**Background**

A university robotics team plays in a teen-size robot football league. It needs a walking humanoid robot that finds the ball, steps up to it and kicks it without outside control. The same robots serve as test machines for gait and vision work. The first pair must reach the students early enough to be played, dropped and repaired before the season. Two robots a year are needed.

**Goals**

- Stand about 1,000 mm tall in the ready stance, with knees bent.
- Weigh 5 kg ready to play.
- Walk at 0.4 m/s on flat indoor carpet.
- Kick a 180 mm ball. The leg must bear 80 N pushed backward at the top of the toe, taken as a steady load.
- See a ball that lies against its own toe.
- Play for 20 minutes on a charge, at a mean draw of 90 W.
- Fall from standing, in any direction, without bending a motor's output shaft.

**Constraints**

- The supply is 11.1 V, to suit the team's chargers.
- The battery is changed at the touchline without tools.
- An arm or a leg can be taken off with the trunk closed.
- One stop control cuts every drive. A fall must not work it, and the drives return only after a deliberate start.
- The robot has no hands and carries nothing.
- The maker is a small sheet-metal and machining workshop. Two robots a year can't carry moulds or press dies, and one fitter assembles each robot with hand tools.

# The design

**What the loads ask**

I expect about 5.7 kg before the harness, so I size for 56 N rather than for the 5 kg asked. Three cases rule: standing on one leg in the crouch, the 80 N kick, and falls.

**1. Legs that keep the sole level**

A serial leg with pitch motors at hip, knee and ankle can tilt its sole, but every error in three angles then tips the foot. I use two stacked parallelograms with 180 mm links, so in pitch the sole stays parallel to the pelvis, and the knee carries no motor. The price is that the robot can't pitch its feet to suit a slope.

The pivot rows are slanted: the rear pivot stands 48 mm behind the front one and is offset 18 mm along the leg. With the thigh 80° forward the links are still 48 cos 80° + 18 sin 80° = 26 mm apart. A level row would leave 8 mm.

**2. One servo everywhere, doubled or geared where it falls short**

Every joint uses the same 11.1 V bus servo: 4.7 N·m at stall, taken as 2.4 N·m lasting, and 280°/s. One spare then fits all 21 places on 17 axes.

- **Thigh, 32° forward on one leg:** 4.9 kg × 9.81 × 0.18 m × sin 32° = 4.6 N·m. One servo fails, and two give 4.8 N·m. They stand back to back and drive both cheeks of the front link. The shin has the same pair.
- **Hip roll:** about 4.3 kg hangs 80 to 90 mm inboard of the standing hip, which asks 3.4 to 3.8 N·m. A 30-tooth pinion on a 60-tooth sector gives 2.4 × 2 × 0.96 = 4.6 N·m. One servo without gears would hold only 2.4 N·m.
- **Ankle roll:** direct. It holds the full weight 2.4 / 56 = 43 mm to the side, and 84 mm at stall.
- **Walking:** if one link did all the work, 0.4 / 0.18 m is 127°/s, under half the servo's unloaded speed.

The gear's tooth force at stall is 4.7 / 0.015 = 313 N. On a 3 mm face at module 1 that is about 290 MPa (form factor 0.36), more than 6061 bears, so both gears are hardened 42CrMo4. A dowelled case holds the pinion's journal and sets the centres.

**3. Keeping the kick and the falls out of the servos**

With the leg straight, the kick acts 569 mm below the hip's yaw bearing: 80 × 0.569 = 46 N·m. A servo's shaft can't carry that. A crossed roller bearing, 25 × 41 × 8 mm, takes it (3.83 kN × 16.35 mm = 63 N·m), and a dog on the servo's horn only turns the hub. The shoulder pitch hub runs in two thin ball bearings 12 mm apart, with the same dog.

The hip fork is milled from 6061. The kick acts 530 mm below the roll axis, whose bearings are 98.5 mm apart, so each takes 80 × 530 / 98.5 = 430 N, up to 35 mm from the yaw flange. A folded strip 42 × 3 mm would see 430 × 35 / 63 = 239 MPa, above the 193 MPa of 5052. Two ribs of 2.5 × 14 mm bring it to about 92 of 6061's 276 MPa. The ankle fork, close to the foot, stays folded.

At 80° of thigh the kick loads the rear link with 80 × 292 / 26 = 900 N. Its pivots are PTFE-lined bushes on hardened 6 mm pins. The toe's middle lies 27.5 mm outboard of the leg's, so I allow for an uneven share: 900 × (1/2 + 27.5 / 94) = 710 N on the outer bush, or 30 MPa on 6 × 4 mm. A screwed tube ties the front link's cheeks against twist.

**4. Feet**

Each foot is 138 × 241 mm, with 36 mm between the two. It is a ribbed 7075 frame 8 mm deep on four rubber pads, so it rests on its corners. An upright 5052 plate, whose top is 48 mm above the floor, meets the ball. The ball's centre is at 90 mm, so with the foot flat it touches the plate's top edge. Posts that widen toward the root carry that load down.

**5. Trunk, battery and stop**

Two T-shaped plates of 1.5 mm sheet, with folded walls and shelves between them, make an open box around the boards. The milled pelvis floor holds both yaw bearings. Each seat's top is skimmed to its own bearing's measured ring, so the clamp always bites; at four bearings a year that is acceptable.

The pack is 11.1 V, 5 Ah, and slides out through the right side. Its door lifts off two slackened thumb screws once that arm is raised. The switches sit on a panel 12 mm behind the back plate's outer face, and the rockers' tips stay 7 mm below that face. A latch on the hub board restores drive only from the start button.

Without brakes the robot sinks when the stop is worked, so one hand must bear its 56 N meanwhile. A U-shaped strap of 2 mm belting stands 38 mm out behind the back, under the back cover's two upper screws. These are M3 and reach into the chest top. If one end bore everything, the 12 mm bridge of sheet at its screw, 11 mm from the flange, would see 56 × 11 / 4.5 = 137 of 193 MPa. Folded down in a fall, the strap ends 4 mm above the switches' window.

**6. Head and arms**

A tilting neck would add a servo at the top. I use a fisheye camera, 108° high, set 30° down. In the ready stance a ball at the forward toe lies about 75° below the horizon and one at the rear toe about 80°, and the chest hides what lies past about 77°. The neck's mount is held by two springs of 1 N/mm, compressed 11 mm, and tips back in a fall on the face.

The forearm is a 3 mm blade. With 60 N at its tip the first window sees 60 × 179 / 33 = 325 MPa, so it is 7075, which yields at about 500 MPa. Foam pads cover hands, knees, hips and toes.

**7. Cables**

The hub board has eleven fused sockets for the servos. Hips, ankles and arms each have one finished cable that latches into a socket on the limb. An arm is disconnected by one plug. A leg needs two plugs pulled and four cable ties cut. The ankle's cable runs along the rear links, with slack at the knee.

**Making it without moulds**

- **Frames, links and brackets:** 5052 sheet, laser-cut and folded. Inside bends equal the thickness, or 4 mm in 3 mm sheet. Pivot holes are reamed in a jig after bending.
- **Floor, hip forks, housings, gear cases and feet:** milled, with inside corners of 3.2 mm radius or more.
- **Hubs, axles and pins:** turned; link pins are also hardened and ground.
- **Gears:** hobbed, then hardened.
- **Covers:** ABS, 0.5 mm (hood 0.8 mm), cut and folded hot, so they have only straight bends. Leg, shoulder and forearm covers sit on hook-and-loop tape and peel off.
- **Pads and strap:** cut from foam, rubber sheet and 2 mm belting.
- **Neck springs and hub board:** coiled from 0.8 mm spring wire; etched and soldered.
- **Bought:** servos, bearings, bushes, fans, computers, camera, battery, connectors and screws.

**Assembly and service**

1. Address and centre the servos.
2. Fit gyro, yaw bearings, hubs and servos to the pelvis floor.
3. Add the back plate with hub board and switches, pelvis ends, battery tray, deck, chest sides and top. Slide in the pack, unplugged.
4. Build the knees, links and blocks. Tighten each hip roll servo only after the gear case has centred it.
5. Raise each leg into its fork, then slide in the roll bearings and pins. Fit arms and head.
6. Plug in the cables, close the front plate and plug in the pack, then fit door, covers, strap and pads.

Hand tools do for all but the clinch nuts, standoffs, bushes, dowels, axles, idler studs and the shoulder hubs' bearings, which need a hand-lever press.

For service, the leg covers peel off, and a leg drops from its fork once the roll pins are out.

**Check against the brief**

| Target | Verdict |
|---|---|
| 1,000 mm in the ready stance | Met: 999 mm |
| 5 kg | Missed: estimated 5.74 kg before cables. A 20-minute pack would save only 0.37 × 17 / 37 = 0.17 kg, so I weigh the cables too, then ask whether the buyer accepts the total. |
| 0.4 m/s | Not shown: 127 of 280°/s leaves out the load and the faster swing. Both have to be worked out, then the gait tested |
| 80 N kick | Missed as a steady hold: the servos hold about 27 N lastingly and give way at about 52 N. Frame and bearings to be tested: yaw bearing 46 of 63 N·m; roll bearings 430 N, where size 624 is rated at about 490 N static at best, so a make with that rating must be ordered; kick plate estimated at 165 of 193 MPa when struck at one end |
| Ball at the toe | Forward toe: to be tested. The ball's centre has about 2° to spare, but the ball reaches 6° lower and the chest hides the last 4° of that. Rear toe: missed, the chest hides most of the ball. The camera must move forward (its view reaches 30 + 54 = 84° down); how far, with the lens still shielded in a fall and enough of the ball in sight past the rear leg's knee, has to be worked out |
| 20 minutes at 90 W | 55.5 Wh gives 37 minutes; the draw is to be tested |
| Falls | To be tested; the head stands directly on its servo's horn, so the shaft's load in a fall sideways or backward has to be worked out first |
| 11.1 V | Met: pack and servos are both 11.1 V |
| Battery without tools | Met, with the right arm raised |
| Limbs off, trunk closed | Met; a leg costs four cable ties |
| Stop control | Sunk out of reach; the latch is to be tested |

**Weak spots**

- Even at stall the servos alone hold only 9.4 / 0.18 = 52 N at the toe, and lastingly 4.8 / 0.18 = 27 N. The rest of the kick must come from the swinging leg's mass. Held steadily, 80 N asks 80 × 0.18 = 14.4 N·m of each pair, three times what it lasts, and stronger drives add weight. I ask the buyer: may the servos give way if frame and bearings hold?
- On one leg at 32° the thigh's pair has only 0.2 N·m of lasting torque to spare, before the harness's weight. As the lasting torque is only taken as half of stall, it must be measured; if it falls short, the stance must be straighter. A deeper crouch can't be held for long.
- Even at stall the ankle can't hold the full weight on the foot's outermost 14 mm, nor for long on the outermost 55 mm. A gait that keeps the load further in has yet to be worked out.
- If shoulder roll stalls against a bent elbow, the upper arm is estimated to yield at a screw's rim and leave the hand 0.25 mm out. The sheet there must be thickened or the servo's torque capped.
- The neck springs are estimated at 1,100 of 1,200 MPa when tipped, too close for an estimate: they need wire of certified strength or more coils.
- Covers rub at the extremes of knee and ankle, so the controller must bar those poses, which aren't listed yet.
- There are no brakes: the robot sinks when power is cut, and its links can pinch a hand. The strap behind the neck lets one hand bear the 56 N while the other works the stop. Guards for the links are still to be designed.

The model that follows doesn't have the camera's new place. The buyer's two answers and the open design points above hold up its release; the camera holds up only the head. Whether the first pair comes in time for the season depends on the buyer's date and the maker's lead times, which I still need.

design.py (build123d, millimetres) builds the pieces and their assembly, and ends with product, the parts list, where each made piece names the folder of its shop programs. Its other words: bodies: what moves as one, the first standing still; joins: how the copies of a body hold; joints: a tree, each at 0 in the pose drawn; loops: pins that close a linkage; couples: gears, screws, belts and cables; cables: drawn only; order: each copy with the way it comes from, and how far; show: about six seconds of the product at work; yearly: how many are made in a year; spec: the ratings, loads, sizes and flows of such a product; drives: what moves each axis; tools: tool points with their payload; balances: it walks, flies, swims or balances; tolerances: datums, sizes and fits that matter, by piece. Part 1 of 4:

FILE: design.py
"""Teen-size soccer humanoid: 17 axes, 21 bus servos, parallel-link legs, folded aluminium frame under plastic covers."""

import math

from build123d import *


def cos(degrees):
    return math.cos(math.radians(degrees))


def sin(degrees):
    return math.sin(math.radians(degrees))


def bolt_circle(d, count, start=0):
    return [(d / 2 * cos(start + 360 * k / count), d / 2 * sin(start + 360 * k / count)) for k in range(count)]


# ---- Stock and holes
THIN, SHEET, THICK = 1.5, 2, 3  # aluminium sheet
THICK_R = 4  # inside bend radius of the thick sheet; the others bend at one thickness
SKIN, SHELL, SKIN_R = 0.5, 0.8, 1.2  # plastic sheet of the covers, and of the hood and the battery's tray; their heat folds
M2, M2_CLEAR, M25, M25_CLEAR, M3, M3_CLEAR, M3_SINK = 2, 2.4, 2.5, 2.9, 3, 3.4, 6.72
TAP_DRILL = {M2: 1.6, M25: 2.05, M3: 2.5}
MILL_R, LEAD_IN, SLIP = 3.2, 0.3, 0.02  # inside corners of milled pieces; chamfer and clearance of a spigot
CLINCH_D, STANDOFF_L = 4.2, 8  # hole for a self-clinching nut M2 or standoff M2.5
NUT_D, NUT_H, NUT_SHANK = 6.35, 1.5, 1.38  # the thin sheet takes these nuts; M2 is tapped in 2 mm or more
# Strain relief bushings: hole, across its flats, thickest panel, head, head's height, length, cord's width and height
ROUND_BUSHING, FLAT_BUSHING = (8, 7.3, 1.6, 11, 4.8, 12, 3.8, 3.8), (11.1, 10, 2.4, 14.1, 6, 15, 6.2, 3.8)
# A limb's connector, as Micro-Fit 2 x 2: section; the socket's reach behind and before its panel; the plug's body and boot; their play in the cut-out
CONNECTOR, SOCKET_BEHIND, SOCKET_BEFORE, PLUG_BODY, PLUG_END, CUT_PLAY = (7, 8), 9, 8, 15, 19, 0.2
CONNECTOR_CUT = [size + CUT_PLAY for size in CONNECTOR]
TAPE_T = 2  # hook and loop tape, mated
FLANGE, FLANGE_HOLE, FLANGE_CUT, FLANGE_EAR = 13, 8, 5, 7  # height of a screwed flange and of its holes, from the outer face; between its ears it is cut back

# ---- Bus servo RS405CB; z = 0 is the face of its ears
SERVO_L, SERVO_W, SERVO_NOSE = 40.5, 21, 10.5
SERVO_BELOW, SERVO_ABOVE, SERVO_PLAY = 30, 6, 0.25
SERVO_MID = SERVO_NOSE - SERVO_L / 2
EAR_L, EAR_T, EAR_PITCH, EAR_ACROSS = 54.5, 2.5, 48, 10
EAR_HOLES = [(SERVO_MID + a * EAR_PITCH / 2, b * EAR_ACROSS / 2) for a in (-1, 1) for b in (-1, 1)]
SOCKET_OUT, PLUG_OUT, SOCKET_Z = 2, 8, (-24, -15)  # the two bus sockets on its far end; the plug of its lead stands in the second
HORN_D, HORN_T, HORN_FACE, HORN_PCD, SPLINE_D = 21, 3, 12, 15, 6
HORN_HOLES = bolt_circle(HORN_PCD, 8)  # a setting pin in the horn's recess centres each link while these screws are tightened
SHIM_T = 0.5  # between a horn and a front link, picked to suit the link's width as bent
SERVO_PEAK, SERVO_RATED, SERVO_SPEED = 4.7, 2.4, 280  # N m at stall, N m lasting (taken as half of it), degrees a second

# ---- Fork pivots: a ball bearing on a shouldered pin. The fork goes on first, with play; its bearing then slides in up to the axle and is bonded there
PIVOT_BORE, FORK_BEARING_D, FORK_BEARING_W, FORK_RING, FORK_LIP_D, FORK_LIP = 4, 13, 5, 6.9, 15, 1  # F624ZZ in the forks, and 624ZZ behind each hip
BOND, FLOAT = 0.02, 0.5  # play for the retaining compound; gap under the flange, which takes up the scatter of a bent U
FORK_SEAT, FORK_REACH = FORK_BEARING_D + BOND, FORK_BEARING_W - FORK_LIP - FLOAT  # the reach is from the axle's end to the outer face of the fork
PIN_HEAD_D, PIN_HEAD, PIN_RIM, PIN_COLLAR, PIN_JOURNAL, PIN_L, PIN_RELIEF, PIN_SLOT = 8, 1.6, 2.8, 0.3, 7, 13.5, 1, 1
AXLE_D, AXLE_END_D, PRESS = 7, 6, 0.03
PIN_SEAT, PIN_THREAD, PIN_DRILL = 3.6, 10.5, 12.5  # depths in an axle's end
STUD_SHANK, STUD_L, STUD_HEAD_D = 5, 9, 9

# ---- Link pivots, which take the kick: a PTFE-lined bush, pressed into the link up to its flange, on a shoulder pin whose head bears on that flange
BUSH_BORE, BUSH_D, BUSH_L, BUSH_LIP_D, BUSH_LIP = 6, 8, 4, 12, 1
JOURNAL_D, END_PLAY, BUSH_GAP, LINK_PIN_HEAD_D = BUSH_BORE - 0.03, 0.1, 0.3, 9  # the bush passes the axle's end by BUSH_GAP
JOURNAL_L, LINK_SPIGOT = BUSH_GAP + BUSH_L + END_PLAY, 3

# ---- Hip yaw and shoulder pitch, in the servo's frame. A hub in its own bearings carries the limb, and a dog on the horn only turns it
DOG_T, DOG_W, DOG_PLAY, DOG_TOP, DOG_PILOT, DOG_SPIGOT = 3, 6, 0.04, 19.5, 3.5, 0.8
DOG_SCREWS = [(x, y) for x, y in HORN_HOLES if abs(y) > DOG_W / 2]
HUB_FACE, HUB_SLOT, HUB_BORE = 17.5, 2.5, 5
POST_L, POST_W, POST_FOOT, POST_THREAD, POST_DRILL = 6, 16, 5, 5, 7
# Shoulder: ball bearings 6802 and 6803, in a housing whose four wings reach the folded edges of the chest side. The outer one locates the hub
RING_BORE, RING_INNER, RING_D, RING_Z, RING_W = (15, 17), (17.9, 19.9), (24, 26), (20, 32), 5
CLIP_T, CLIP_GROOVE, CLIP_SLOT, CLIP_LUG, CLIP_GAP = 1, 16.2, 1.1, 3.8, 3.3  # circlip DIN 471, 17 x 1
HOUSING_H, HOUSING_LOW, HOUSING_BASE, HOUSING_LIP, HOUSING_BORE, HOUSING_D = RING_Z[1] + RING_W, 18.5, 3, 22, 24.6, 30
WING_W, WING_T, WING_NEAR, WING_FAR = 5, 5.5, 13.5, 40
HOUSING_HOLES = [(a * reach, b * reach) for reach in (WING_NEAR, WING_FAR) for a in (-1, 1) for b in (-1, 1)]
HUB_FLANGE_D, HUB_FLANGE, HUB_PILOT_D, HUB_PILOT, HUB_HOLLOW_D, HUB_HOLLOW = 32, 3, 14, 1.5, 10, 15
HUB_END, HUB_SCREWS = HOUSING_H + THIN + FLOAT + HUB_FLANGE, bolt_circle(27, 8, 22.5)
# Hip: a crossed roller bearing 25 x 41 x 8. The housing pinches its outer ring into the pelvis floor; hub and fork pinch its inner ring
# The outer ring is sold up to 0.1 under its width, so the floor's top at each hip is skimmed to the ring that goes there, which then stands proud by PINCH, within 0.02
YAW_BORE, YAW_D, YAW_W, YAW_PITCH, YAW_ROLLER, PINCH = 25, 41, 8, 32.7, 3, 0.05
YAW_FLANGE_D, YAW_LIP_D, YAW_CLAMP, YAW_JOURNAL, YAW_SPIGOT, YAW_PCD = 31, 34, 3, 6, 1.5, 49
YAW_Z = HUB_FACE + YAW_CLAMP
YAW_FACE_D, YAW_BEVEL = 23, 1  # outside its face the hub's flange is bevelled, and turns clear of the battery's tray
YAW_SCREWS, FORK_SCREWS = bolt_circle(YAW_PCD, 8, 22.5), bolt_circle(18, 4, 45)
SCALLOPS, SCALLOP_D = bolt_circle(60, 8), 14

# ---- Hip roll: a pinion on the horn runs round a sector on the fork, 2 to 1. A dowelled case guards the mesh and holds the pinion's journal
MODULE, PRESSURE_ANGLE, BACKLASH, PINION_TEETH, SECTOR_TEETH, SECTOR_SPAN = 1, 20, 0.04, 30, 60, (-5, 7)  # the sector's first and last tooth, from straight down
GEAR_RATIO, GEAR_EFFICIENCY, GEAR_CENTRES, PINION_ANGLE = SECTOR_TEETH / PINION_TEETH, 0.96, MODULE * (PINION_TEETH + SECTOR_TEETH) / 2, 360 / SECTOR_TEETH
PINION_W, PINION_WEB, PINION_CUP, CUP_R, PINION_JOURNAL = 4, 1.5, HORN_D + 0.05, 0.5, 4.5
SECTOR_T, SECTOR_SQUARE, SECTOR_CORNER, SECTOR_WALL = 3, 16, 0.8, 3
SECTOR_SCREWS = [(x, 12) for x in (-5, 5)]
CASE_H, CASE_WALL, CASE_GAP, CASE_SKIRT, CASE_SPAN, CASE_OPEN = 15, 1.5, 1, 8.5, 68, 23  # its span to each side of the pinion, and the radius it leaves open round the roll axis
CASE_SCREWS, CASE_DOWELS, CASE_FOOT, CASE_THREAD, CASE_DRILL = [(-7.5, 30.5), (27.5, 60.5), (28.5, 30)], [(-11.5, 27), (30.5, 56)], 6, 5, 7
DOWEL_D, DOWEL_L, DOWEL_SLIP = 2, 6, 2.05  # pressed into the case, and a slip fit in the hip's back

# ---- Legs. A block is drawn as an ankle, z up from its roll axis; a hip is the same block upside down
HIP_X, LEG_OUT, ANKLE_Z, LINK = 58, 10, 40, 180
DRIVE_Y, DRIVE_Z = -21, 58  # the driven pivot
ROW_Y, ROW_Z = 48, 18  # from it to the rear pivot
KNEE_ROW = 30  # half the distance between the knee's front pivots
CHEEK_IN, BLOCK_Y, BLOCK_LOW, BLOCK_TOP, BLOCK_BACK_TOP = 34, 45, 26, 104, 88
CHEEK_OUT = CHEEK_IN + SHEET
FRONT_SCREWS = [(-BLOCK_Y + 8, z) for z in (33, 97)]
BACK_SCREWS = [(BLOCK_Y - 9.5, z) for z in (33, 82)]
ROLL_SCREWS = [(-13.5, 13.5), (13.5, 13.5), (-15, 37), (0, 40), (15, 37)]
FAN_Z = 72
PINION_AT = (LEG_OUT + GEAR_CENTRES * sin(PINION_ANGLE), GEAR_CENTRES * cos(PINION_ANGLE))
SPLICE_D, SPLICE_L = 8, 20  # where a limb's cable parts into a lead for each servo
LINK_IN = CHEEK_IN + HORN_FACE + SHIM_T
LINK_OUT = LINK_IN + THIN
AXLE_HALF = LINK_OUT + BUSH_LIP + END_PLAY - JOURNAL_L
FRONT_WEB_Y, FRONT_WEB = -28, (56, 160)
REAR_WEB_Y, REAR_SLANT, REAR_WEB, REAR_BAR = 25, 5, (22, 150), 8  # the web leans in toward the knee, so that thigh and shin clear each other in a squat
RAIL, RAIL_FOLD, LATTICE = 7.5, 2 * THIN + 0.5, 3.5  # rails run on from a link's web toward its pivots; the width of its diagonals
TUBE_AT, TUBE_BORE, TUBE_D, TUBE_END_D, TUBE_END = (-12, 149), 14, 15.6, 23, 2.5  # the tube that ties a front link's cheeks against twist
TUBE_SCREWS = bolt_circle(18.5, 6, 30)
BLOCK_SOCKET = (2, 38)  # the limb's cable plugs into the block's outer cheek
BUS_D, LANE_X, TIE_SPAN, TIE_HOLE = 3, 24, 6.2, 3.2  # the ankle's cable is tied to both end bars of each rear link
TIE_Z = (REAR_WEB[0] + REAR_BAR / 2, REAR_WEB[1] - REAR_BAR / 2)
BRACE_OUT, BRACE_H, BRACE_SCREW, BRACE_SCREW_Z = 17, 64, 8, 18
KNEE_PIVOTS = [(y, k * z) for y, z in ((0, KNEE_ROW), (ROW_Y, KNEE_ROW - ROW_Z)) for k in (1, -1)]
BRACE_SCREWS = [(y, k * BRACE_SCREW_Z) for y in (BRACE_SCREW - BRACE_OUT, ROW_Y + BRACE_OUT - BRACE_SCREW) for k in (1, -1)]
BAR_L, BAR_W, BAR_T = 88, 14, 10  # foam bar under a cover
BAR_AT = (FRONT_WEB[0] + 9, FRONT_WEB[1] - 9)
COVER_Y = FRONT_WEB_Y - BAR_T - TAPE_T - SKIN
THIGH_HALF, SHIN_HALF, NOTCH_HALF = 54, 51.5, 43
THIGH_FLARE, SHIN_FLARE = 5.5, 5  # degrees by which the covers' sides open; the shin's pass inside the thigh's
PAD_W, PAD_T, HIP_PAD_H, KNEE_PAD_H = 76, 6, 54, 64
FORK_W, FORK_R, HIP_FORK_H, FORK_WAIST, FORK_GAP = 42, 12, 30, 27, 3
FORK_RIB_W, FORK_RIB_H, FORK_DECK, FORK_HOLE = 2.5, 14, 16, 10  # the hip fork's beam
ROLL_SHOULDER = -BLOCK_Y + THIN + THICK
ROLL_FRONT, ROLL_BACK = ROLL_SHOULDER - STUD_SHANK, 48  # the ends of a hip's roll axle
FORK_FRONT, FORK_BACK = ROLL_FRONT - FORK_REACH, BLOCK_Y - SHEET + HORN_FACE + THICK
SECTOR_Y = BLOCK_Y - SHEET + HORN_FACE + PINION_WEB - PINION_W
SOLE_T, FOOT_T, FOOT_FOAM, TOE_PAD, TOE_LIP = 1, 8, 3, 3, 3
FOOT_IN, FOOT_OUT, FOOT_TOE, FOOT_HEEL, TOE_IN, TOE_H = -40, 98, -117, 118, -23, 48
FOOT_TOP, TOE_X, TOE_W = SOLE_T + FOOT_T, (TOE_IN + FOOT_OUT) / 2, FOOT_OUT - TOE_IN
FOOT_RIB, FOOT_BOSS, KICK_FLANGE = 1.8, 6, 17
SOLE_PAD, SOLE_R, SOLE_SUNK, SOLE_FLOOR, SOLE_PLAY = (32, 30), 8, 0.5, 1.5, 0.4  # a rubber pad is glued into a recess in a floor at each corner
FOOT_SCREWS = [(x, y) for x in (-13, 13) for y in (-28, 36)]
KICK_SCREWS = [(x, FOOT_TOE + FLANGE_HOLE) for x in (-48, 0, 48)]

# ---- Trunk; z from the hip roll axes
FLOOR_Z, DECK_Z, TOP_Z, SHOULDER_Z = HIP_FORK_H + FORK_GAP, 100, 287, 240
FLOOR_WEB, FLOOR_RIB, FLOOR_TIE, RIB_AT = 2, 5, 3, YAW_SCREWS[0][1]  # the milled floor's ribs start at the bearings' screws
YAW_SEAT, FLOOR_T = FLOOR_Z + FLOOR_WEB, FLOOR_WEB + YAW_W - PINCH
CHEST_X, PELVIS_X, TRUNK_Y = 80, 95.5, 55
FRAME_Y = TRUNK_Y - THIN
SEAM = 0.2  # between folded pieces that stand side by side
FLOOR_SCREWS = [(a * HIP_X + b * RIB_AT, FLOOR_Z + 5) for a in (-1, 1) for b in (-1, 1)]
FLOOR_THREAD, FLOOR_DRILL = 5.5, 7.5
DECK_SCREWS = [(x, DECK_Z - FLANGE_HOLE) for x in (-66, 0, 66)]
END_SCREWS = [(PELVIS_X - FLANGE_HOLE, z) for z in (52, 84)]
SIDE_SCREWS = [(CHEST_X - FLANGE_HOLE, z) for z in (110, 194, 276)]
TOP_SCREWS = [(x, TOP_Z - FLANGE_HOLE) for x in (-45, 45)]
TRUNK_SCREWS = DECK_SCREWS + TOP_SCREWS + [(k * x, z) for x, z in END_SCREWS + SIDE_SCREWS for k in (-1, 1)]
BATTERY_L, BATTERY_T, BATTERY_H, BATTERY_Y = 145, 25, 48, 28
BAY_W, BAY_Z, BAY_FRONT, TRAY_H, BED_T = 30, YAW_SEAT + YAW_W + YAW_CLAMP, -32, 24, 3  # the bay takes a pack that has swollen by a tenth
BUMPER_L, BUMPER_T, ROOF_L, ROOF_W, ROOF_SQUEEZE = 25, 16, 32, 20, 0.6  # foam that presses on the battery's ends and top
BATTERY_Z = BAY_Z + SHELL
RIBBON_W, RIBBON_T, RIBBON_UP, RIBBON_LOOP = 12, 0.4, 19, 21
PLUG, PLUG_AT, PLUG_PITCH = (8.2, 24, 15.6), (-87.5, -4, 84), 7.2  # mated XT60 amid the battery door's opening
DOOR_SCREWS, DOOR_LIFT = [(BATTERY_Y, 40.5), (-41, 86)], 4.5  # two thumb screws are slackened, and the door lifts off them
LEG_EXIT_X, ARM_EXIT, NECK_EXIT_X = HIP_X + SCALLOPS[0][0], (0, 162), -24  # bushings in floor, chest sides and top
GROMMET_HOLE, GROMMET_Y = 12, -36  # for the pack's leads, in the deck
CHEST_COVER_Y, BELLY_Y, RETURN_Y, COVER_SCREW_Y = 60, 66, 36, 41
COVER_TOP_X, COVER_LOW_X = 52, 5  # screws of the chest and back covers; a driver reaches the lower ones between the legs
COVER_TOP_SCREWS = [(a * COVER_TOP_X, b * COVER_SCREW_Y) for a in (-1, 1) for b in (-1, 1)]
STRAP_T, STRAP_W, STRAP_BAR, STRAP_Y = 2, 14, 12, (35, 98)  # folded down over the back, the strap ends above the switches
STRIP_X, STRIP_W, STRIP_T, STRIP_L, STRIP_FOOT = 70, 7, 2, 161, 5
HUB_BOARD, HUB_BOARD_Z = (130, 90), 148
BUS_ROW, BUS_SOCKETS = -36, {"hip yaw": 7.5, "shoulder pitch": 15, "arm": 24, "hip": 34.5, "ankle": 45}  # the hub's sockets, on each side of the neck's
BATTERY_SOCKET, COMPUTER_SOCKET, MOTION_SOCKET = (-54, 4), (-39, 38), (35, 39)
LOGIC_SOCKET, START_SOCKET, STOP_SOCKET = ((x, 39) for x in (-15, 5, 15))
COMPUTER, COMPUTER_Z = (100, 72), 148  # Pico-ITX
MOTION, MOTION_Z = (56, 50), 232
GYRO, GYRO_Y = (30, 30), -27
PCB_T, PCB_EDGE = 1.6, 4
PANEL, PANEL_DEEP, PANEL_WINDOW = (104, 44), 12, (98, 22)  # the switches lie sunk behind the back plate, where a fall can't reach them
SWITCH_X, SWITCH_Z, SWITCH_CUT = 36, 232, (19.2, 13)
START_X, START_HOLE, LAN_X, LAN_CUT, LAN_DEEP = 11, 12, -9, (14.8, 16.4), 28

# ---- Neck and head; the head's z from the face of the neck's horn
NECK_W, NECK_H, NECK_FRONT, NECK_BACK, NECK_FOOT = 26, 27, -23, 42, 10
NECK_SCREWS = [(0, NECK_FRONT - NECK_FOOT / 2), (0, NECK_BACK + NECK_FOOT / 2)]
# Two springs under the chest top hold the neck's mount down with 11 N each. In a fall on its face the head tips back by 13 degrees, until the chest lands
SPRING_WIRE, SPRING_D, SPRING_COILS, SPRING_FREE, SPRING_FITTED, NECK_BOLT = 0.8, 7, 17, 46, 35, 45
WASHER = (3.2, 7, 0.5)  # ISO 7089, M3
NECK_Z, NECK_PLUG_HOLE = TOP_Z + NECK_H - SHEET + HORN_FACE, 10
CHIN_W, CHIN_H, CHIN_Y = 41, 15, 14
CHIN_SCREWS = [(x, y) for x in (-13, 13) for y in (-CHIN_Y - 6, CHIN_Y + 6)]
HOOD_HALF, HEAD_FRONT, HEAD_BACK, FACE_H, FACE_TILT, LENS_UP = 47, -28, 31, 48, 30, 28
HOOD_LINE = [(-53, 62), (-58, 81), (-5, 131), (44, 114), (47, 36)]  # brow, peak, crown and back
HOOD_SCREWS = [(-12, 70), (24, 34)]
PATCH_W, PATCH_L, PATCH_T, PATCH_UP, FIN_T, FIN_L, FIN_H = 64, 34, 2, 48, 3, 58, 22
CAMERA, LENS_D = (36, 36), 14  # camera board with holes 28 square, lens mount M12 x 0.5

# ---- Arms, drawn as the left one
ROLL_OUT, ROLL_DOWN = 50, 27  # from the shoulder's hub to the roll axis
ARM_X, ARM_Y, ARM_TOP, UPPER_ARM = 31, 20, 22, 176
ELBOW_Y, ELBOW_LOBE, ELBOW_NOSE = -37, 15, 20.5  # the elbow stands forward of the arm, so that the cuff clears it
ARM_ENTRY_Z = -54  # the socket in the arm's back
BRIDGE_SCREWS = [(-ARM_Y + FLANGE_HOLE, z) for z in (-16, 10)]
ARM_WINDOW = (-12, 17)  # the cheeks' top window ends above the bridge's lower screws, where the arm's twist passes into the bridge
SLEEVE, SLEEVE_SCREWS = (-157, -19), [(-12, -151)]
SLEEVE_FRONT_SCREWS = [(x, z) for x in (-21, 21) for z in (-44, -23)]
GUARD_Y, GUARD_TOP, GUARD_LOW = ELBOW_Y - 20, -UPPER_ARM + ELBOW_LOBE + 1, -UPPER_ARM - 9  # the sleeve's tongue over the elbow's servo
BRACKET_FRONT = -ARM_Y + SHEET - STUD_SHANK - FORK_REACH
BRACKET_BACK = ARM_Y - SHEET + HORN_FACE + THICK
POD = [(1, -48), (18, -65), (77, -65), (97, 29), (81, 51), (14, 51), (1, 39)]
POD_DEEP, POD_FOAM, POD_RELIEF, POD_SEAM = 41, 10, 1.5, 0.5
POD_TAPES = [(22, -2), (69, -2)]
MARKER_W, MARKER_H, MARKER_T, MARKER_X, MARKER_Z = 40, 25, 2, 54, (24, -37)  # hook tape for the team marker, on the left pod
ELBOW_IN = -ARM_X + SHEET - HORN_FACE - THICK
ELBOW_OUT = ARM_X - SHEET + STUD_SHANK + FORK_REACH
CUFF_Y, CUFF_BACK, CUFF_RISE = -26, 22, 12
CUFF_TOP, CUFF_IN_LOW, CUFF_OUT_LOW = -8, -42, -32  # the elbow fork's web, at its two cheeks
CUFF_X, CUFF_Z, CANT = 60.5, -11, 14.5  # the cover's outer top corner, and its inward slant
FOREARM = 296
BLADE_X, BLADE_T, BLADE_Y, BLADE_TOP = -SKIN - TAPE_T - BAR_T, 3, (-19, 15), -34
BLADE_TAPER, SEAT_END, SEAT_BACK = 6, -113, -5
BLADE_SCREWS = [(-12, z) for z in (BLADE_TOP - 7, BLADE_TOP - 17, SEAT_END + 16, SEAT_END + 6)]
HAND_L, HAND_W, HAND_T = 62, 46, 25  # the pad fills the cover and backs its sides

SIDES = {-1: "right", 1: "left"}
THIGH = {-1: 32, 1: 21.5}
RIGHT_SHIN = 13
SHOULDER_PITCH = {-1: -7, 1: 10}
SHOULDER_ROLL = {-1: 21.5, 1: 20.5}
ELBOW = {-1: 0, 1: 17}
NECK_PAN = 8
LEG_RISE = cos(THIGH[-1]) + cos(RIGHT_SHIN)
SHIN = {s: math.degrees(math.acos(LEG_RISE - cos(THIGH[s]))) for s in SIDES}  # both soles stand on the floor
HIP_Z = ANKLE_Z + 2 * DRIVE_Z + 2 * KNEE_ROW + LINK * LEG_RISE


# ---- Sketch shapes that sheet work uses again and again
def left_of(v):
    return Vector(-v.Y, v.X).normalized()


def shifted(points, by, closed):
    """The corners of a line of points, moved to its left."""
    p, out = [Vector(*q[:2]) for q in points], []
    for k, here in enumerate(p):
        normals = [left_of(b - a) for a, b, there in ((p[k - 1], here, k > 0), (here, p[(k + 1) % len(p)], k < len(p) - 1)) if there or closed]
        a, b = normals[0], normals[-1]
        out.append(tuple(here + (a + b) * (by / (1 + a.dot(b))))[:2])
    return out


def face_through(arcs):
    """A face from (start, middle, end) of each corner, with straight lines between them."""
    edges = []
    for (a, m, b), following in zip(arcs, arcs[1:] + arcs[:1]):
        if (b - a).length > 1e-6:
            edges.append(Edge.make_three_point_arc(a, m, b))
        if (following[0] - b).length > 1e-6:
            edges.append(Edge.make_line(b, following[0]))
    return Face(Wire(edges))


def rounded_face(corners, r):
    p, arcs = [Vector(*q[:2]) for q in corners], []
    for k, here in enumerate(p):
        radius = corners[k][2] if len(corners[k]) > 2 else r
        u, v = (p[k - 1] - here).normalized(), (p[(k + 1) % len(p)] - here).normalized()
        half = math.acos(u.dot(v)) / 2
        back = radius / math.tan(half)
        arcs.append((here + u * back, here + (u + v).normalized() * (radius / math.sin(half) - radius), here + v * back))
    return face_through(arcs)


class Outline(BaseSketchObject):
    """A polygon whose corners (x, y) are rounded by r, or by their own (x, y, r)."""

    def __init__(self, corners, r=0, mode=Mode.ADD):
        super().__init__(rounded_face(corners, r), mode=mode)


class Span(Outline):
    """A rectangle from (x0, y0) to (x1, y1)."""

    def __init__(self, x0, x1, y0, y1, r=0, mode=Mode.ADD):
        super().__init__([(x0, y0), (x1, y0), (x1, y1), (x0, y1)], r, mode)


class Lobes(BaseSketchObject):
    """What a band encloses that runs anticlockwise round circles (x, y, r)."""

    def __init__(self, circles, mode=Mode.ADD):
        outward, arcs = [], []
        for a, b in zip(circles, circles[1:] + circles[:1]):
            d = Vector(*b[:2]) - Vector(*a[:2])
            lean = (a[2] - b[2]) / d.length
            outward.append(d.normalized() * lean - left_of(d) * math.sqrt(1 - lean**2))
        for k, (x, y, r) in enumerate(circles):
            u, v = outward[k - 1], outward[k]
            arcs.append(tuple(Vector(x, y) + n * r for n in (u, -left_of(v - u), v)))
        super().__init__(face_through(arcs), mode=mode)


class Folded(Outline):
    """The section of a folded sheet: one face follows the points, and the thickness t lies to their left."""

    def __init__(self, points, t, r=None):
        near, far = list(points), shifted(points, t, False)
        for k in range(1, len(points) - 1):
            a, b, c = (Vector(*q[:2]) for q in points[k - 1 : k + 2])
            inside = points[k][2] if len(points[k]) > 2 else r or t
            turns_left = (b - a).cross(c - b).Z > 0
            near[k], far[k] = (b.X, b.Y, inside + t * turns_left), (*far[k], inside + t * (not turns_left))
        super().__init__(near + far[::-1])


class Windows(BaseSketchObject):
    """Windows in anticlockwise cells, with a bar left between neighbours."""

    def __init__(self, cells, bar, r=2, mode=Mode.SUBTRACT):
        super().__init__(Compound([rounded_face(shifted(cell, bar / 2, True), r) for cell in cells]), mode=mode)


class CrossWindows(Windows):
    """Four windows that leave a diagonal cross in a rectangle."""

    def __init__(self, x0, x1, y0, y1, bar, r=2, mode=Mode.SUBTRACT):
        c = shifted([(x0, y0), (x1, y0), (x1, y1), (x0, y1)], -bar / 2, True)
        super().__init__([[c[k - 1], c[k], ((x0 + x1) / 2, (y0 + y1) / 2)] for k in range(4)], bar, r, mode)


class TrussWindows(Windows):
    """A row of triangles along y that leaves a zigzag."""

    def __init__(self, x0, x1, y0, y1, count, bar, r=2, mode=Mode.SUBTRACT):
        zigzag = [((x0 - bar / 2, x1 + bar / 2)[k % 2], y0 + k * (y1 - y0) / (count + 1)) for k in range(count + 2)]
        super().__init__([zigzag[k : k + 3][:: -1 if k % 2 else 1] for k in range(count)], bar, r, mode)


def holes(points, d):
    with Locations(*points):
        Circle(d / 2, mode=Mode.SUBTRACT)


def turned(points, angle, about=(0, 0)):
    return [(about[0] + x * cos(angle) - y * sin(angle), about[1] + x * sin(angle) + y * cos(angle)) for x, y in points]


def board_holes(size, z=0):
    return [(a * (size[0] / 2 - PCB_EDGE), z + b * (size[1] / 2 - PCB_EDGE)) for a in (-1, 1) for b in (-1, 1)]


def servo_seat(axis, nose):
    """Window and tapped ear holes for a servo RS405CB whose short end points at the angle nose."""
    with Locations(Location((*axis, 0), nose) * Pos(SERVO_MID, 0)):
        RectangleRounded(SERVO_L + 2 * SERVO_PLAY, SERVO_W + 2 * SERVO_PLAY, 2, mode=Mode.SUBTRACT)
    holes(turned(EAR_HOLES, nose, axis), M2)


def bushing_hole(point, slot, bushing=ROUND_BUSHING, angle=0):
    """The cut-out of a strain relief bushing: round, with two flats. A slot that ends at the point slot lets a finished lead in from the side."""
    hole, flats, cord = *bushing[:2], bushing[6]
    u, v = math.sqrt(hole**2 - flats**2) / 2, flats / 2
    arcs = [[Vector(*p) for p in turned([(u, -v), (hole / 2, 0), (u, v)], angle + half, point)] for half in (0, 180)]
    BaseSketchObject(face_through(arcs))
    SlotCenterPoint((Vector(*point) + Vector(*slot)) / 2, slot, cord + 0.4)


def horn_holes(plane, depth, axis=(0, 0), points=HORN_HOLES):
    """The screws and the centre of a servo's horn."""
    drill(plane, turned(points, 0, axis), M2_CLEAR, depth)
    drill(plane, [axis], SPLINE_D, depth)


def drill(plane, points, d, depth):
    """Holes from a plane, to the depth on both of its sides."""
    with Locations(plane), Locations(*points):
        Cylinder(d / 2, 2 * depth, mode=Mode.SUBTRACT)


def tap(plane, points, d, thread, depth):
    drill(plane, points, d, thread)
    drill(plane, points, TAP_DRILL[d], depth)


def sink(plane, points, d):
    """Countersinks or lead-ins of 90 degrees, d across at the plane."""
    with Locations(plane), Locations(*points):
        Cone(max(d / 2 - 2, 0), d / 2, min(d / 2, 2), align=(Align.CENTER, Align.CENTER, Align.MAX), mode=Mode.SUBTRACT)


def inside_corners(sketch):
    """The sharp corners of a sketch that a cutter leaves round."""
    face = sketch.sketch_local.faces()[0]
    return [v for v in face.vertices() if sum(face.is_inside((v.X + x, v.Y + y, 0)) for x, y in bolt_circle(0.1, 36, 3)) > 19]


def gear_teeth(count, first, last):
    """Involute teeth as arcs, each with the root that follows it; tooth 0 stands on the x axis."""
    pitch = MODULE * count / 2
    base, root, foot, tip = pitch * cos(PRESSURE_ANGLE), pitch - 1.25 * MODULE, pitch - 0.9 * MODULE, pitch + MODULE
    involute = lambda r: math.sqrt(r**2 - base**2) / base - math.acos(base / r)
    half = lambda r: math.degrees((math.pi * MODULE / 2 - BACKLASH) / (2 * pitch) + involute(pitch) - involute(r))
    point = lambda r, angle: Vector(r * cos(angle), r * sin(angle))
    flank, arcs = [(foot, (foot + pitch) / 2, pitch), (pitch, (pitch + tip) / 2, tip)], []
    for middle in (360 * k / count for k in range(first, last + 1)):
        arcs += [[point(r, middle - half(r)) for r in radii] for radii in flank]
        arcs.append([point(tip, middle + k * half(tip)) for k in (-1, 0, 1)])
        arcs += [[point(r, middle + half(r)) for r in radii[::-1]] for radii in flank[::-1]]
        arcs.append([point(foot, middle + half(foot)), point(root, middle + 180 / count), point(foot, middle + 360 / count - half(foot))])
    return arcs


def plane_x(x):
    """Sketches in (y, z); its normal is +x."""
    return Plane.YZ.offset(x)


def plane_y(y):
    """Sketches in (x, z); its normal is -y."""
    return Plane.XZ.offset(-y)


def plane_z(z):
    return Plane.XY.offset(z)


def channel(half, web, tips, t, r=None):
    """The section of a U whose web lies across x at y = web."""
    points = [(-half, tips), (-half, web), (half, web), (half, tips)]
    Folded(points if tips > web else points[::-1], t, r)


# ---- Turned and milled joint pieces
PIN_PROFILE = [(0, -PIN_L), (1.15, -PIN_L), (M3 / 2, -PIN_L + 0.35), (M3 / 2, -PIN_JOURNAL - PIN_RELIEF), (1.15, -PIN_JOURNAL - PIN_RELIEF), (1.15, -PIN_JOURNAL),
               (PIVOT_BORE / 2 - 0.3, -PIN_JOURNAL), (PIVOT_BORE / 2, -PIN_JOURNAL + 0.3), (PIVOT_BORE / 2, 0), (PIN_RIM, 0), (PIN_RIM, PIN_COLLAR),
               (PIN_HEAD_D / 2, PIN_COLLAR), (PIN_HEAD_D / 2, PIN_COLLAR + PIN_HEAD), (0, PIN_COLLAR + PIN_HEAD)]
SEAT_R, SLIP_R = (AXLE_END_D + PRESS) / 2, (AXLE_END_D - SLIP) / 2


def spigot(d, root, end):
    """The profile of a spigot from its root to its chamfered end."""
    return [(d / 2, root), (d / 2, end - math.copysign(LEAD_IN, end - root)), (d / 2 - LEAD_IN, end)]


def pin_socket(end):
    """Reamed seat for a pivot pin's journal, from the face at z = end down to the start of its thread."""
    return [(PIVOT_BORE / 2, end), (PIVOT_BORE / 2, end - PIN_SEAT), (1.9, end - PIN_SEAT), (1.9, end - PIN_SEAT - 0.5), (M3 / 2, end - PIN_SEAT - 0.75)]


LINK_PIN_PROFILE = [*((r, z + PIN_JOURNAL - LINK_SPIGOT) for r, z in PIN_PROFILE[:8]), (PIVOT_BORE / 2, 0), *spigot(JOURNAL_D, JOURNAL_L, 0)[::-1],
                    (LINK_PIN_HEAD_D / 2, JOURNAL_L), (LINK_PIN_HEAD_D / 2, JOURNAL_L + PIN_HEAD), (0, JOURNAL_L + PIN_HEAD)]  # journal f7 for a flanged bush 6 x 8 x 4


def slotted_pin(profile):
    with BuildPart() as pin:
        with BuildSketch(Plane.XZ):
            Outline(profile)
        revolve(axis=Axis.Z)
        with BuildSketch(plane_z(profile[-1][1])):
            Rectangle(2 * PIN_HEAD_D, PIN_SLOT)
        extrude(amount=-PIN_SLOT, mode=Mode.SUBTRACT)
    return pin.part


def make_pivot_pin():
    return slotted_pin(PIN_PROFILE)


def make_link_pin():
    return slotted_pin(LINK_PIN_PROFILE)


def axle_nose(r, shoulder, seat, end):
    """The outside of an axle's end, from its shoulder: a seat of radius r, a taper that leads into the sheet, and a chamfer."""
    return [(r, shoulder), (r, shoulder + seat + 0.5), (PIN_RIM, shoulder + seat + 1.2), (PIN_RIM, end - LEAD_IN), (PIN_RIM - LEAD_IN, end)]


def axle(noses):
    """Its first end is pressed in. The sheet on its second end slides off, so that a block opens for its servos."""
    with BuildPart() as bar:
        with BuildSketch(Plane.XZ):
            for k, nose in zip((-1, 1), noses):
                end = nose[-1][1]
                half = [(0, 0), (AXLE_D / 2, 0), (AXLE_D / 2, nose[0][1]), *nose, *pin_socket(end),
                        (M3 / 2, end - PIN_THREAD), (1.25, end - PIN_THREAD), (1.25, end - PIN_DRILL), (0, end - PIN_DRILL - 0.75)]
                Outline([(r, k * z) for r, z in half][::k])
        revolve(axis=Axis.Z)
    return bar.part


PIVOT_NOSES = [axle_nose(r, CHEEK_IN, SHEET, AXLE_HALF) for r in (SEAT_R, SLIP_R)]
ROLL_NOSES = [axle_nose(SEAT_R, -ROLL_SHOULDER, THICK, -ROLL_FRONT), axle_nose(SLIP_R, BLOCK_Y - SHEET, SHEET, ROLL_BACK)]
STUD_NOSE = axle_nose(SEAT_R, 0, THICK, STUD_SHANK)


def make_pivot_axle():
    return axle(PIVOT_NOSES)


def make_roll_axle():
    return axle(ROLL_NOSES)


def make_idler_stud():
    low = STUD_SHANK - STUD_L
    with BuildPart() as stud:
        with BuildSketch(Plane.XZ):
            Outline([(M3 / 2, low), (STUD_HEAD_D / 2, low), (STUD_HEAD_D / 2, 0), *STUD_NOSE, *pin_socket(STUD_SHANK)])
        revolve(axis=Axis.Z)
    return stud.part


def make_horn_shim():
    with BuildPart() as shim:
        disc(HORN_D, 0, SHIM_T)
        horn_holes(Plane.XY, SHIM_T)
    return shim.part


DOG_PROFILE = [((SPLINE_D - SLIP) / 2, HORN_FACE - DOG_SPIGOT), ((SPLINE_D - SLIP) / 2, HORN_FACE), (HORN_D / 2, HORN_FACE), (HORN_D / 2, DOG_TOP),
               *spigot(HUB_BORE - SLIP, DOG_TOP, DOG_TOP + DOG_PILOT)]
HUB_SEATS = [bore + 0.01 for bore in RING_BORE]  # k5, for bearings 6802 and 6803
HUB_PROFILE = [*spigot(HUB_SEATS[0], RING_Z[0] + RING_W, HUB_FACE)[::-1], *spigot(HUB_SEATS[1], HOUSING_H, RING_Z[0] + RING_W)[::-1], (RING_INNER[1] / 2, HOUSING_H),
               (RING_INNER[1] / 2, HUB_END - HUB_FLANGE), (HUB_FLANGE_D / 2, HUB_END - HUB_FLANGE), (HUB_FLANGE_D / 2, HUB_END), *spigot(HUB_PILOT_D - 0.1, HUB_END, HUB_END + HUB_PILOT)]
YAW_HUB_PROFILE = [(YAW_FACE_D / 2, HUB_FACE), (YAW_FLANGE_D / 2, HUB_FACE + YAW_BEVEL), (YAW_FLANGE_D / 2, YAW_Z),
                   *spigot(YAW_BORE, YAW_Z, YAW_Z + YAW_JOURNAL)]  # seat h6 for the crossed roller bearing


def make_drive_dog():
    """Its spigot and pilot centre the servo on the hub before the ears are screwed down; its tongue floats endwise in the hub's slot."""
    with BuildPart() as dog:
        with BuildSketch(Plane.XZ):
            Outline([(0, DOG_PROFILE[0][1]), *DOG_PROFILE, (0, DOG_PROFILE[-1][1])])
        revolve(axis=Axis.Z)
        with BuildSketch(plane_z(HORN_FACE + DOG_T)):
            Span(-HORN_D, HORN_D, (DOG_W - DOG_PLAY) / 2, HORN_D)
            mirror(about=Plane.XZ)
        extrude(amount=DOG_TOP, mode=Mode.SUBTRACT)
        drill(plane_z(HORN_FACE), DOG_SCREWS, M2_CLEAR, DOG_T)
    return dog.part


def slotted_hub(profile):
    with BuildPart() as hub:
        with BuildSketch(Plane.XZ):
            Outline([(HUB_BORE / 2, HUB_FACE), *profile, (HUB_BORE / 2, profile[-1][1])])
        revolve(axis=Axis.Z)
        block(-YAW_D, YAW_D, -DOG_W / 2, DOG_W / 2, HUB_FACE, HUB_FACE + HUB_SLOT, Mode.SUBTRACT)
    return hub.part


def make_joint_hub():
    """Its flange backs the shoulder bracket's web."""
    top = HUB_END + HUB_PILOT
    with BuildPart() as hub:
        add(slotted_hub(HUB_PROFILE))
        with BuildSketch(Plane.XZ):
            Span(CLIP_GROOVE / 2, HUB_FLANGE_D / 2, RING_Z[1] - CLIP_SLOT, RING_Z[1])
            Outline([(0, top), (0, top - HUB_HOLLOW - HUB_HOLLOW_D / 2 / math.tan(math.radians(70))), (HUB_HOLLOW_D / 2, top - HUB_HOLLOW), (HUB_HOLLOW_D / 2, top)])
        revolve(axis=Axis.Z, mode=Mode.SUBTRACT)
        drill(plane_z(HUB_END), HUB_SCREWS, M2, HUB_FLANGE)
    return hub.part


def make_yaw_hub():
    with BuildPart() as hub:
        add(slotted_hub(YAW_HUB_PROFILE))
        drill(plane_z(YAW_Z), FORK_SCREWS, M3, YAW_JOURNAL)
    return hub.part


POST_X = [SERVO_MID + k * EAR_PITCH / 2 for k in (-1, 1)]


def servo_posts(height):
    with BuildSketch() as posts, Locations(*((x, 0) for x in POST_X)):
        RectangleRounded(POST_L, POST_W, 2)
    extrude(posts.sketch, amount=height)
    tap(Plane.XY, EAR_HOLES, M2, POST_THREAD, POST_DRILL)


def make_bearing_housing():
    with BuildPart() as housing:
        with BuildSketch(plane_z(HOUSING_H)) as wings:
            Circle(HOUSING_D / 2)
            for angle in (-45, 45):
                SlotCenterToCenter(2 * WING_FAR / cos(45), WING_W, rotation=angle)
            fillet(inside_corners(wings), MILL_R)
            holes(HOUSING_HOLES, M25)
        extrude(amount=-WING_T)
        with BuildSketch(plane_z(HOUSING_LOW)) as base:
            Circle(HOUSING_D / 2)
            Span(POST_X[0] - POST_L / 2, POST_X[1] + POST_L / 2, -POST_W / 2, POST_W / 2, 2)
            fillet(inside_corners(base), MILL_R)
        extrude(amount=HOUSING_BASE)
        with BuildSketch(plane_z(HOUSING_LOW)):  # the barrel keeps what wings and base hide from the cutter
            add(wings.sketch_local & base.sketch_local)
        extrude(amount=HOUSING_H - HOUSING_LOW)
        servo_posts(HOUSING_LOW)
        disc(HOUSING_LIP, HOUSING_LOW - 0.5, HOUSING_H, Mode.SUBTRACT)
        disc(RING_D[0], RING_Z[0] - FLOAT, HOUSING_H, Mode.SUBTRACT)  # seat H7 for bearing 6802, which floats in it
        disc(HOUSING_BORE, RING_Z[0] + RING_W + FLOAT, HOUSING_H, Mode.SUBTRACT)  # room for the circlip
        disc(RING_D[1], RING_Z[1], HOUSING_H, Mode.SUBTRACT)  # seat H7 for bearing 6803
        sink(plane_z(HOUSING_H), [(0, 0)], RING_D[1] + 2 * LEAD_IN)
    return housing.part

def make_yaw_housing():
    with BuildPart() as housing:
        with BuildSketch(plane_z(HUB_FACE)) as clamp:
            Outline(bolt_circle(YAW_PCD + 9, 8, 22.5), 4)
            holes([(x, y) for x, y in SCALLOPS if x > -YAW_PCD / 2], SCALLOP_D)
            Span(POST_X[0] - POST_L / 2, 0, -POST_W / 2, POST_W / 2, 2)
            Outline([(POST_X[0], POST_W / 2), (POST_X[0], -POST_W / 2), (-YAW_PCD / 2, -RIB_AT - 3.5), (-YAW_PCD / 2, RIB_AT + 3.5)])
            fillet(inside_corners(clamp), MILL_R)
            holes(YAW_SCREWS, M3_CLEAR)
        extrude(amount=YAW_CLAMP)
        with BuildSketch(plane_z(HUB_FACE)):  # the foot of the nearer post, which stands over the hub
            side = [(YAW_PCD / 2 - 2, 4), (POST_X[1] + POST_L / 2, POST_W / 2), (POST_X[1] - POST_L / 2, POST_W / 2)]
            Outline(side + [(x, -y) for x, y in side[::-1]], 2)
        extrude(amount=-POST_FOOT)
        servo_posts(HUB_FACE)
        disc(YAW_LIP_D, HUB_FACE - 0.5, YAW_Z, Mode.SUBTRACT)
        sink(Plane((0, 0, HUB_FACE), x_dir=(1, 0, 0), z_dir=(0, 0, -1)), YAW_SCREWS, M3_SINK)
    return housing.part


def make_roll_pinion():
    top, end = HORN_FACE + PINION_WEB, HORN_FACE + PINION_WEB + PINION_JOURNAL
    with BuildPart() as pinion:
        with BuildSketch(plane_z(top)):
            add(face_through(gear_teeth(PINION_TEETH, 0, PINION_TEETH - 1)))
            holes(HORN_HOLES, M2_CLEAR)
        extrude(amount=-PINION_W)
        with BuildSketch(Plane.XZ):  # journal f7 for a flanged bush 6 x 8 x 4
            Outline([(0, HORN_FACE), (JOURNAL_D / 2 + 2 * CUP_R, HORN_FACE), (JOURNAL_D / 2 + 2 * CUP_R, top), (JOURNAL_D / 2, top, CUP_R), *spigot(JOURNAL_D, top, end)[1:], (0, end)])
        revolve(axis=Axis.Z)
        with BuildSketch(Plane.XZ):  # the horn's rim centres it
            Outline([(0, 0), (PINION_CUP / 2, 0), (PINION_CUP / 2, HORN_FACE, CUP_R), (0, HORN_FACE)])
        revolve(axis=Axis.Z, mode=Mode.SUBTRACT)
    return pinion.part


def make_gear_case_a():
    """A roof and a skirt over the pinion and all that the sector sweeps, on three feet."""
    axis, top = (LEG_OUT, 0), BLOCK_Y + CASE_H
    round_pinion, round_sector = (MODULE * (teeth / 2 + 1) + CASE_GAP for teeth in (PINION_TEETH, SECTOR_TEETH))
    ends = [turned([(0, 2 * round_sector)], k * CASE_SPAN - PINION_ANGLE, axis)[0] for k in (-1, 1)]
    with BuildPart() as case:
        with BuildSketch(plane_y(top)) as feet:
            for screw, dowel in zip(CASE_SCREWS, CASE_DOWELS):
                Lobes([(*screw, CASE_FOOT / 2), (*dowel, DOWEL_D + 0.25)])
            with Locations(CASE_SCREWS[-1]):
                Circle(CASE_FOOT / 2)
        extrude(amount=CASE_H)
        with BuildSketch(plane_y(top)) as roof:
            with Locations(axis):
                Circle(round_sector + CASE_WALL)
            Outline([axis, ends[0], (LEG_OUT, 4 * round_sector), ends[1]], mode=Mode.INTERSECT)
            holes([axis], 2 * CASE_OPEN)
            Lobes([(*CASE_SCREWS[0], CASE_FOOT / 2), (*CASE_SCREWS[-1], CASE_FOOT / 2), (*PINION_AT, round_pinion + CASE_WALL)])
            add(feet.sketch_local)
            fillet(inside_corners(roof), MILL_R)
        extrude(amount=CASE_SKIRT)
        with BuildSketch(plane_y(top - CASE_WALL)):
            for centre, r in ((axis, round_sector), (PINION_AT, round_pinion)):
                with Locations(centre):
                    Circle(r)
        extrude(amount=CASE_H, mode=Mode.SUBTRACT)
        drill(plane_y(top), [PINION_AT], BUSH_D, CASE_WALL)  # seat H7 for a flanged bush 6 x 8 x 4
        tap(plane_y(BLOCK_Y), CASE_SCREWS, M25, CASE_THREAD, CASE_DRILL)
        drill(plane_y(BLOCK_Y), CASE_DOWELS, DOWEL_D, DOWEL_L)
    return case.part


def make_gear_case_b():
    return mirror(make_gear_case_a(), Plane.YZ)


def make_roll_sector():
    """x points down the leg."""
    hub, teeth = SECTOR_SQUARE / 2 + SECTOR_WALL, gear_teeth(SECTOR_TEETH, SECTOR_SPAN[0] - 1, SECTOR_SPAN[1])[5:]
    screws, rim = [(-z, x) for x, z in SECTOR_SCREWS], MODULE * (SECTOR_TEETH / 2 - 1.25) - SECTOR_WALL
    with BuildPart() as sector:
        with BuildSketch():
            add(face_through([[Vector(0, 1 - hub)] * 3, *teeth, [Vector(0, hub - 1)] * 3]))
            Outline([(hub, -hub), (hub, hub), (-hub, hub), (-hub - 4.5, 7), (-hub - 4.5, -7), (-hub, -hub)], SECTOR_WALL)
            RectangleRounded(SECTOR_SQUARE, SECTOR_SQUARE, SECTOR_CORNER, mode=Mode.SUBTRACT)
            holes(screws, M2_CLEAR)
            Outline([(hub, -9.5), (rim - 3, -12.5), (rim + 0.5, 2, 20), (rim - 6, 17), (hub, 12.5)], 2, Mode.SUBTRACT)
        extrude(amount=SECTOR_T)
    return sector.part


# ---- Hip and ankle blocks. The A pieces serve the left hip and the right ankle, the B pieces the other two
def make_block_cheek():
    front, back = -BLOCK_Y + 2 * THIN + 0.5, BLOCK_Y - 2 * SHEET - 0.5
    with BuildPart() as cheek:
        with BuildSketch(Plane.YZ):
            Outline([(front, BLOCK_LOW), (back, BLOCK_LOW), (back, BLOCK_BACK_TOP), (-30, BLOCK_TOP), (front, BLOCK_TOP)], 2)
            servo_seat((DRIVE_Y, DRIVE_Z), -90)
            holes([(DRIVE_Y + ROW_Y, DRIVE_Z + ROW_Z)], AXLE_END_D)
            holes(FRONT_SCREWS + BACK_SCREWS, M2)
            Span(front - 4, front + 4, FRONT_SCREWS[0][1] + 6, FRONT_SCREWS[1][1] - 8, 3, Mode.SUBTRACT)
            Windows([[(8, 28), (33, 28), (38, 42), (38, 68), (8, 44)], [(-7, 44), (8, 44), (38, 68), (-7, 68)], [(-7, 68), (22, 68), (22, 89.5), (-7, 96)]], 4.5, 3)
            with Locations(BLOCK_SOCKET):
                Rectangle(*CONNECTOR_CUT, mode=Mode.SUBTRACT)
            Span(-32, -10, BLOCK_LOW + 4.5, 40, 3, Mode.SUBTRACT)
        extrude(amount=SHEET)
    return cheek.part


def flange_relief(edge, screws, deep):
    """Between its two screws a flange is cut back to what the brake needs."""
    (_, low), (_, high) = screws
    with BuildSketch(Plane.YZ) as relief:
        Span(edge - deep, edge + deep, low + 5, high - 5, deep - 1)
    extrude(relief.sketch, amount=CHEEK_OUT + SHEET, both=True, mode=Mode.SUBTRACT)


def make_block_front_a():
    flat, x = CHEEK_OUT - THIN, LEG_OUT
    with BuildPart() as front:
        with BuildSketch(plane_z(BLOCK_LOW)):
            channel(CHEEK_OUT + THIN, -BLOCK_Y, -BLOCK_Y + 12, THIN)
        extrude(amount=BLOCK_TOP - BLOCK_LOW)
        with BuildSketch(plane_y(-BLOCK_Y)):
            Outline([(-flat, BLOCK_LOW), (-flat, BLOCK_LOW - 2, 1), (x - 27, BLOCK_LOW - 2, 1.5), (x - 27, 13, 5), (x - 8, -11, 9), (x + 8, -11, 9), (flat, 12, 5), (flat, BLOCK_LOW)])
        extrude(amount=-THIN)
        with BuildSketch(plane_y(-BLOCK_Y)):
            with Locations((0, 94)):
                SlotOverall(24, 6)
            CrossWindows(-28, 28, 48, 85, 6, mode=Mode.ADD)
        extrude(amount=-THIN, mode=Mode.SUBTRACT)
        drill(plane_y(-BLOCK_Y), turned(ROLL_SCREWS, 0, (x, 0)), M2_CLEAR, THIN)
        drill(plane_y(-BLOCK_Y), [(x, 0)], AXLE_END_D + 0.3, THIN)
        drill(Plane.YZ, FRONT_SCREWS, M2_CLEAR, CHEEK_OUT + THIN)
        flange_relief(12 - BLOCK_Y, FRONT_SCREWS, 4)
    return front.part


def make_block_front_b():
    return mirror(make_block_front_a(), Plane.YZ)


FAN_S, FAN_T, FAN_P, FAN_HOLE, FAN_BORE, FAN_HUB, FAN_ARM, FAN_BLADES = 30, 10, 24, 3.2, 27.6, 16, 1.8, 7
FAN_HOLES = [(a * FAN_P / 2, b * FAN_P / 2) for a in (-1, 1) for b in (-1, 1)]
FAN_SCREWS = FAN_HOLES[::3]  # the diagonal pair


def block_back(tongue, servo, nose, windows, beside_fan=FAN_Z - 12):
    """The back of a block, with its roll servo and its fan; the tongue reaches down to the roll axis."""
    flat = CHEEK_OUT - SHEET
    with BuildPart() as back:
        with BuildSketch(plane_y(BLOCK_Y)):
            Outline([(-flat, BLOCK_BACK_TOP), (-flat, BLOCK_LOW - 2, 2), *tongue, (flat, 18, 5), (flat, BLOCK_BACK_TOP)])
            servo_seat(servo, nose)
            holes([(0, FAN_Z)], FAN_BORE - 0.6)
            holes(turned(FAN_SCREWS, 0, (0, FAN_Z)), M3_CLEAR)
            for k, low in zip((-1, 1), (FAN_Z - 12, beside_fan)):
                Span(k * 18, k * 30, low, FAN_Z + 12, 3, Mode.SUBTRACT)
            for window in windows:
                Outline(window, 3, Mode.SUBTRACT)
        extrude(amount=SHEET)
        with BuildSketch(plane_z(BLOCK_LOW)):
            channel(CHEEK_OUT + SHEET, BLOCK_Y, BLOCK_Y - 13.5, SHEET)
            Rectangle(2 * flat, 4 * BLOCK_Y, mode=Mode.SUBTRACT)
        extrude(amount=BLOCK_BACK_TOP - BLOCK_LOW)
        drill(Plane.YZ, BACK_SCREWS, M2_CLEAR, CHEEK_OUT + SHEET)
        flange_relief(BLOCK_Y - 13.5, BACK_SCREWS, 3.5)
    return back.part


def make_block_back_a():
    x = LEG_OUT
    windows = [[(-29, 27), (-6, 13), (-6, 38), (-29, 38)], [(-29, 43), (29, 43), (29, 54), (-29, 54)]]
    return block_back([(x - 18, 8, 5), (x - 11, -20, 5), (x + 11, -20, 5)], (x, 0), -90, windows)


def make_block_back_b():
    return mirror(make_block_back_a(), Plane.YZ)


def make_hip_back_a():
    x = LEG_OUT
    with BuildPart() as back:
        add(block_back([(x - 4, -8, 7), (x + 6, -8, 7)], PINION_AT, 0, [[(-16, 20), (x - 8, 7), (x + 4, 7), (27, 20), (23, 29), (-2, 29)]], FAN_Z - 7))
        drill(plane_y(BLOCK_Y), [(x, 0)], AXLE_END_D, SHEET)
        drill(plane_y(BLOCK_Y), CASE_DOWELS, DOWEL_SLIP, SHEET)  # reamed in one jig with the axle's hole: they set the gears' centres
        drill(plane_y(BLOCK_Y), CASE_SCREWS, M25_CLEAR, SHEET)
    return back.part


def make_hip_back_b():
    return mirror(make_hip_back_a(), Plane.YZ)


def make_roll_pivot_plate():
    low, _, high, top, _ = [(-x, z) for x, z in ROLL_SCREWS]
    with BuildPart() as plate:
        with BuildSketch(Plane.XZ):
            Lobes([(0, 0, 8), (*low, 4.5), (*high, 4.5), (*top, 4.5), (-high[0], high[1], 4.5), (-low[0], low[1], 4.5)])
            holes([(0, 0)], AXLE_END_D)
            holes(ROLL_SCREWS, M2)
            Outline([(-7, 9), (7, 9), (13, 21), (13, 33), (-13, 33), (-13, 21)], 3, Mode.SUBTRACT)
        extrude(amount=-THICK)
    return plate.part


def fork_leg(height):
    Lobes([(0, 0, FORK_R), (FORK_W / 2, height, 0), (-FORK_W / 2, height, 0)])


def make_hip_fork():
    """Milled from the solid: two deep ribs bring the leg's moment from the roll bearings to the yaw bearing."""
    front, back, half, root = FORK_FRONT + THICK, ROLL_BACK + FLOAT, FORK_WAIST / 2, HIP_FORK_H - 6
    with BuildPart() as fork:
        with BuildSketch(plane_y(front)):
            fork_leg(root)
            Span(-FORK_W / 2, FORK_W / 2, root, HIP_FORK_H)
        extrude(amount=THICK)
        with BuildSketch(plane_y(SECTOR_Y)):
            Lobes([(0, 0, half), (half, HIP_FORK_H, 0), (-half, HIP_FORK_H, 0)])
            holes(SECTOR_SCREWS, M2)
        extrude(amount=SECTOR_Y - back)
        with BuildSketch(plane_y(SECTOR_Y)):  # the square takes the sector's torque
            RectangleRounded(SECTOR_SQUARE - SLIP, SECTOR_SQUARE - SLIP, 1)
        extrude(amount=-SECTOR_T)
        with BuildSketch(plane_z(HIP_FORK_H)):  # the waist clears the cables' bushing at full yaw
            side = [(half + MILL_R, FORK_FRONT), (half + MILL_R, front), (half, front, MILL_R), (half, SECTOR_Y)]
            Outline(side + [(-x, *rest) for x, *rest in side[::-1]])
            Span(FORK_RIB_W - half, half - FORK_RIB_W, front, back, MILL_R, Mode.SUBTRACT)
        extrude(amount=-FORK_RIB_H)
        with BuildSketch(plane_z(HIP_FORK_H)):
            Rectangle(FORK_WAIST, 2 * (FORK_DECK + MILL_R))
            for k in (-1, 1):
                Span(FORK_RIB_W - half, half - FORK_RIB_W, k * FORK_DECK, k * back, MILL_R, Mode.SUBTRACT)
        extrude(amount=-THICK)
        with BuildSketch(Plane.XZ):  # spigot h7 for the crossed roller bearing
            Outline([(0, HIP_FORK_H), (YAW_FLANGE_D / 2, HIP_FORK_H), (YAW_FLANGE_D / 2, YAW_SEAT), *spigot(YAW_BORE, YAW_SEAT, YAW_SEAT + YAW_SPIGOT), (0, YAW_SEAT + YAW_SPIGOT)])
        revolve(axis=Axis.Z)
        for x in (-half - YAW_D, half):
            block(x, x + YAW_D, -YAW_D, YAW_D, HIP_FORK_H, YAW_SEAT, Mode.SUBTRACT)
        drill(plane_z(HIP_FORK_H), FORK_SCREWS, M3_CLEAR, FORK_RIB_H)
        drill(plane_z(HIP_FORK_H), [(0, 0)], FORK_HOLE, FORK_RIB_H)
        drill(Plane.XZ, [(0, 0)], FORK_SEAT, SECTOR_Y + SECTOR_T)  # seats for bearings F624ZZ and 624ZZ
    return fork.part
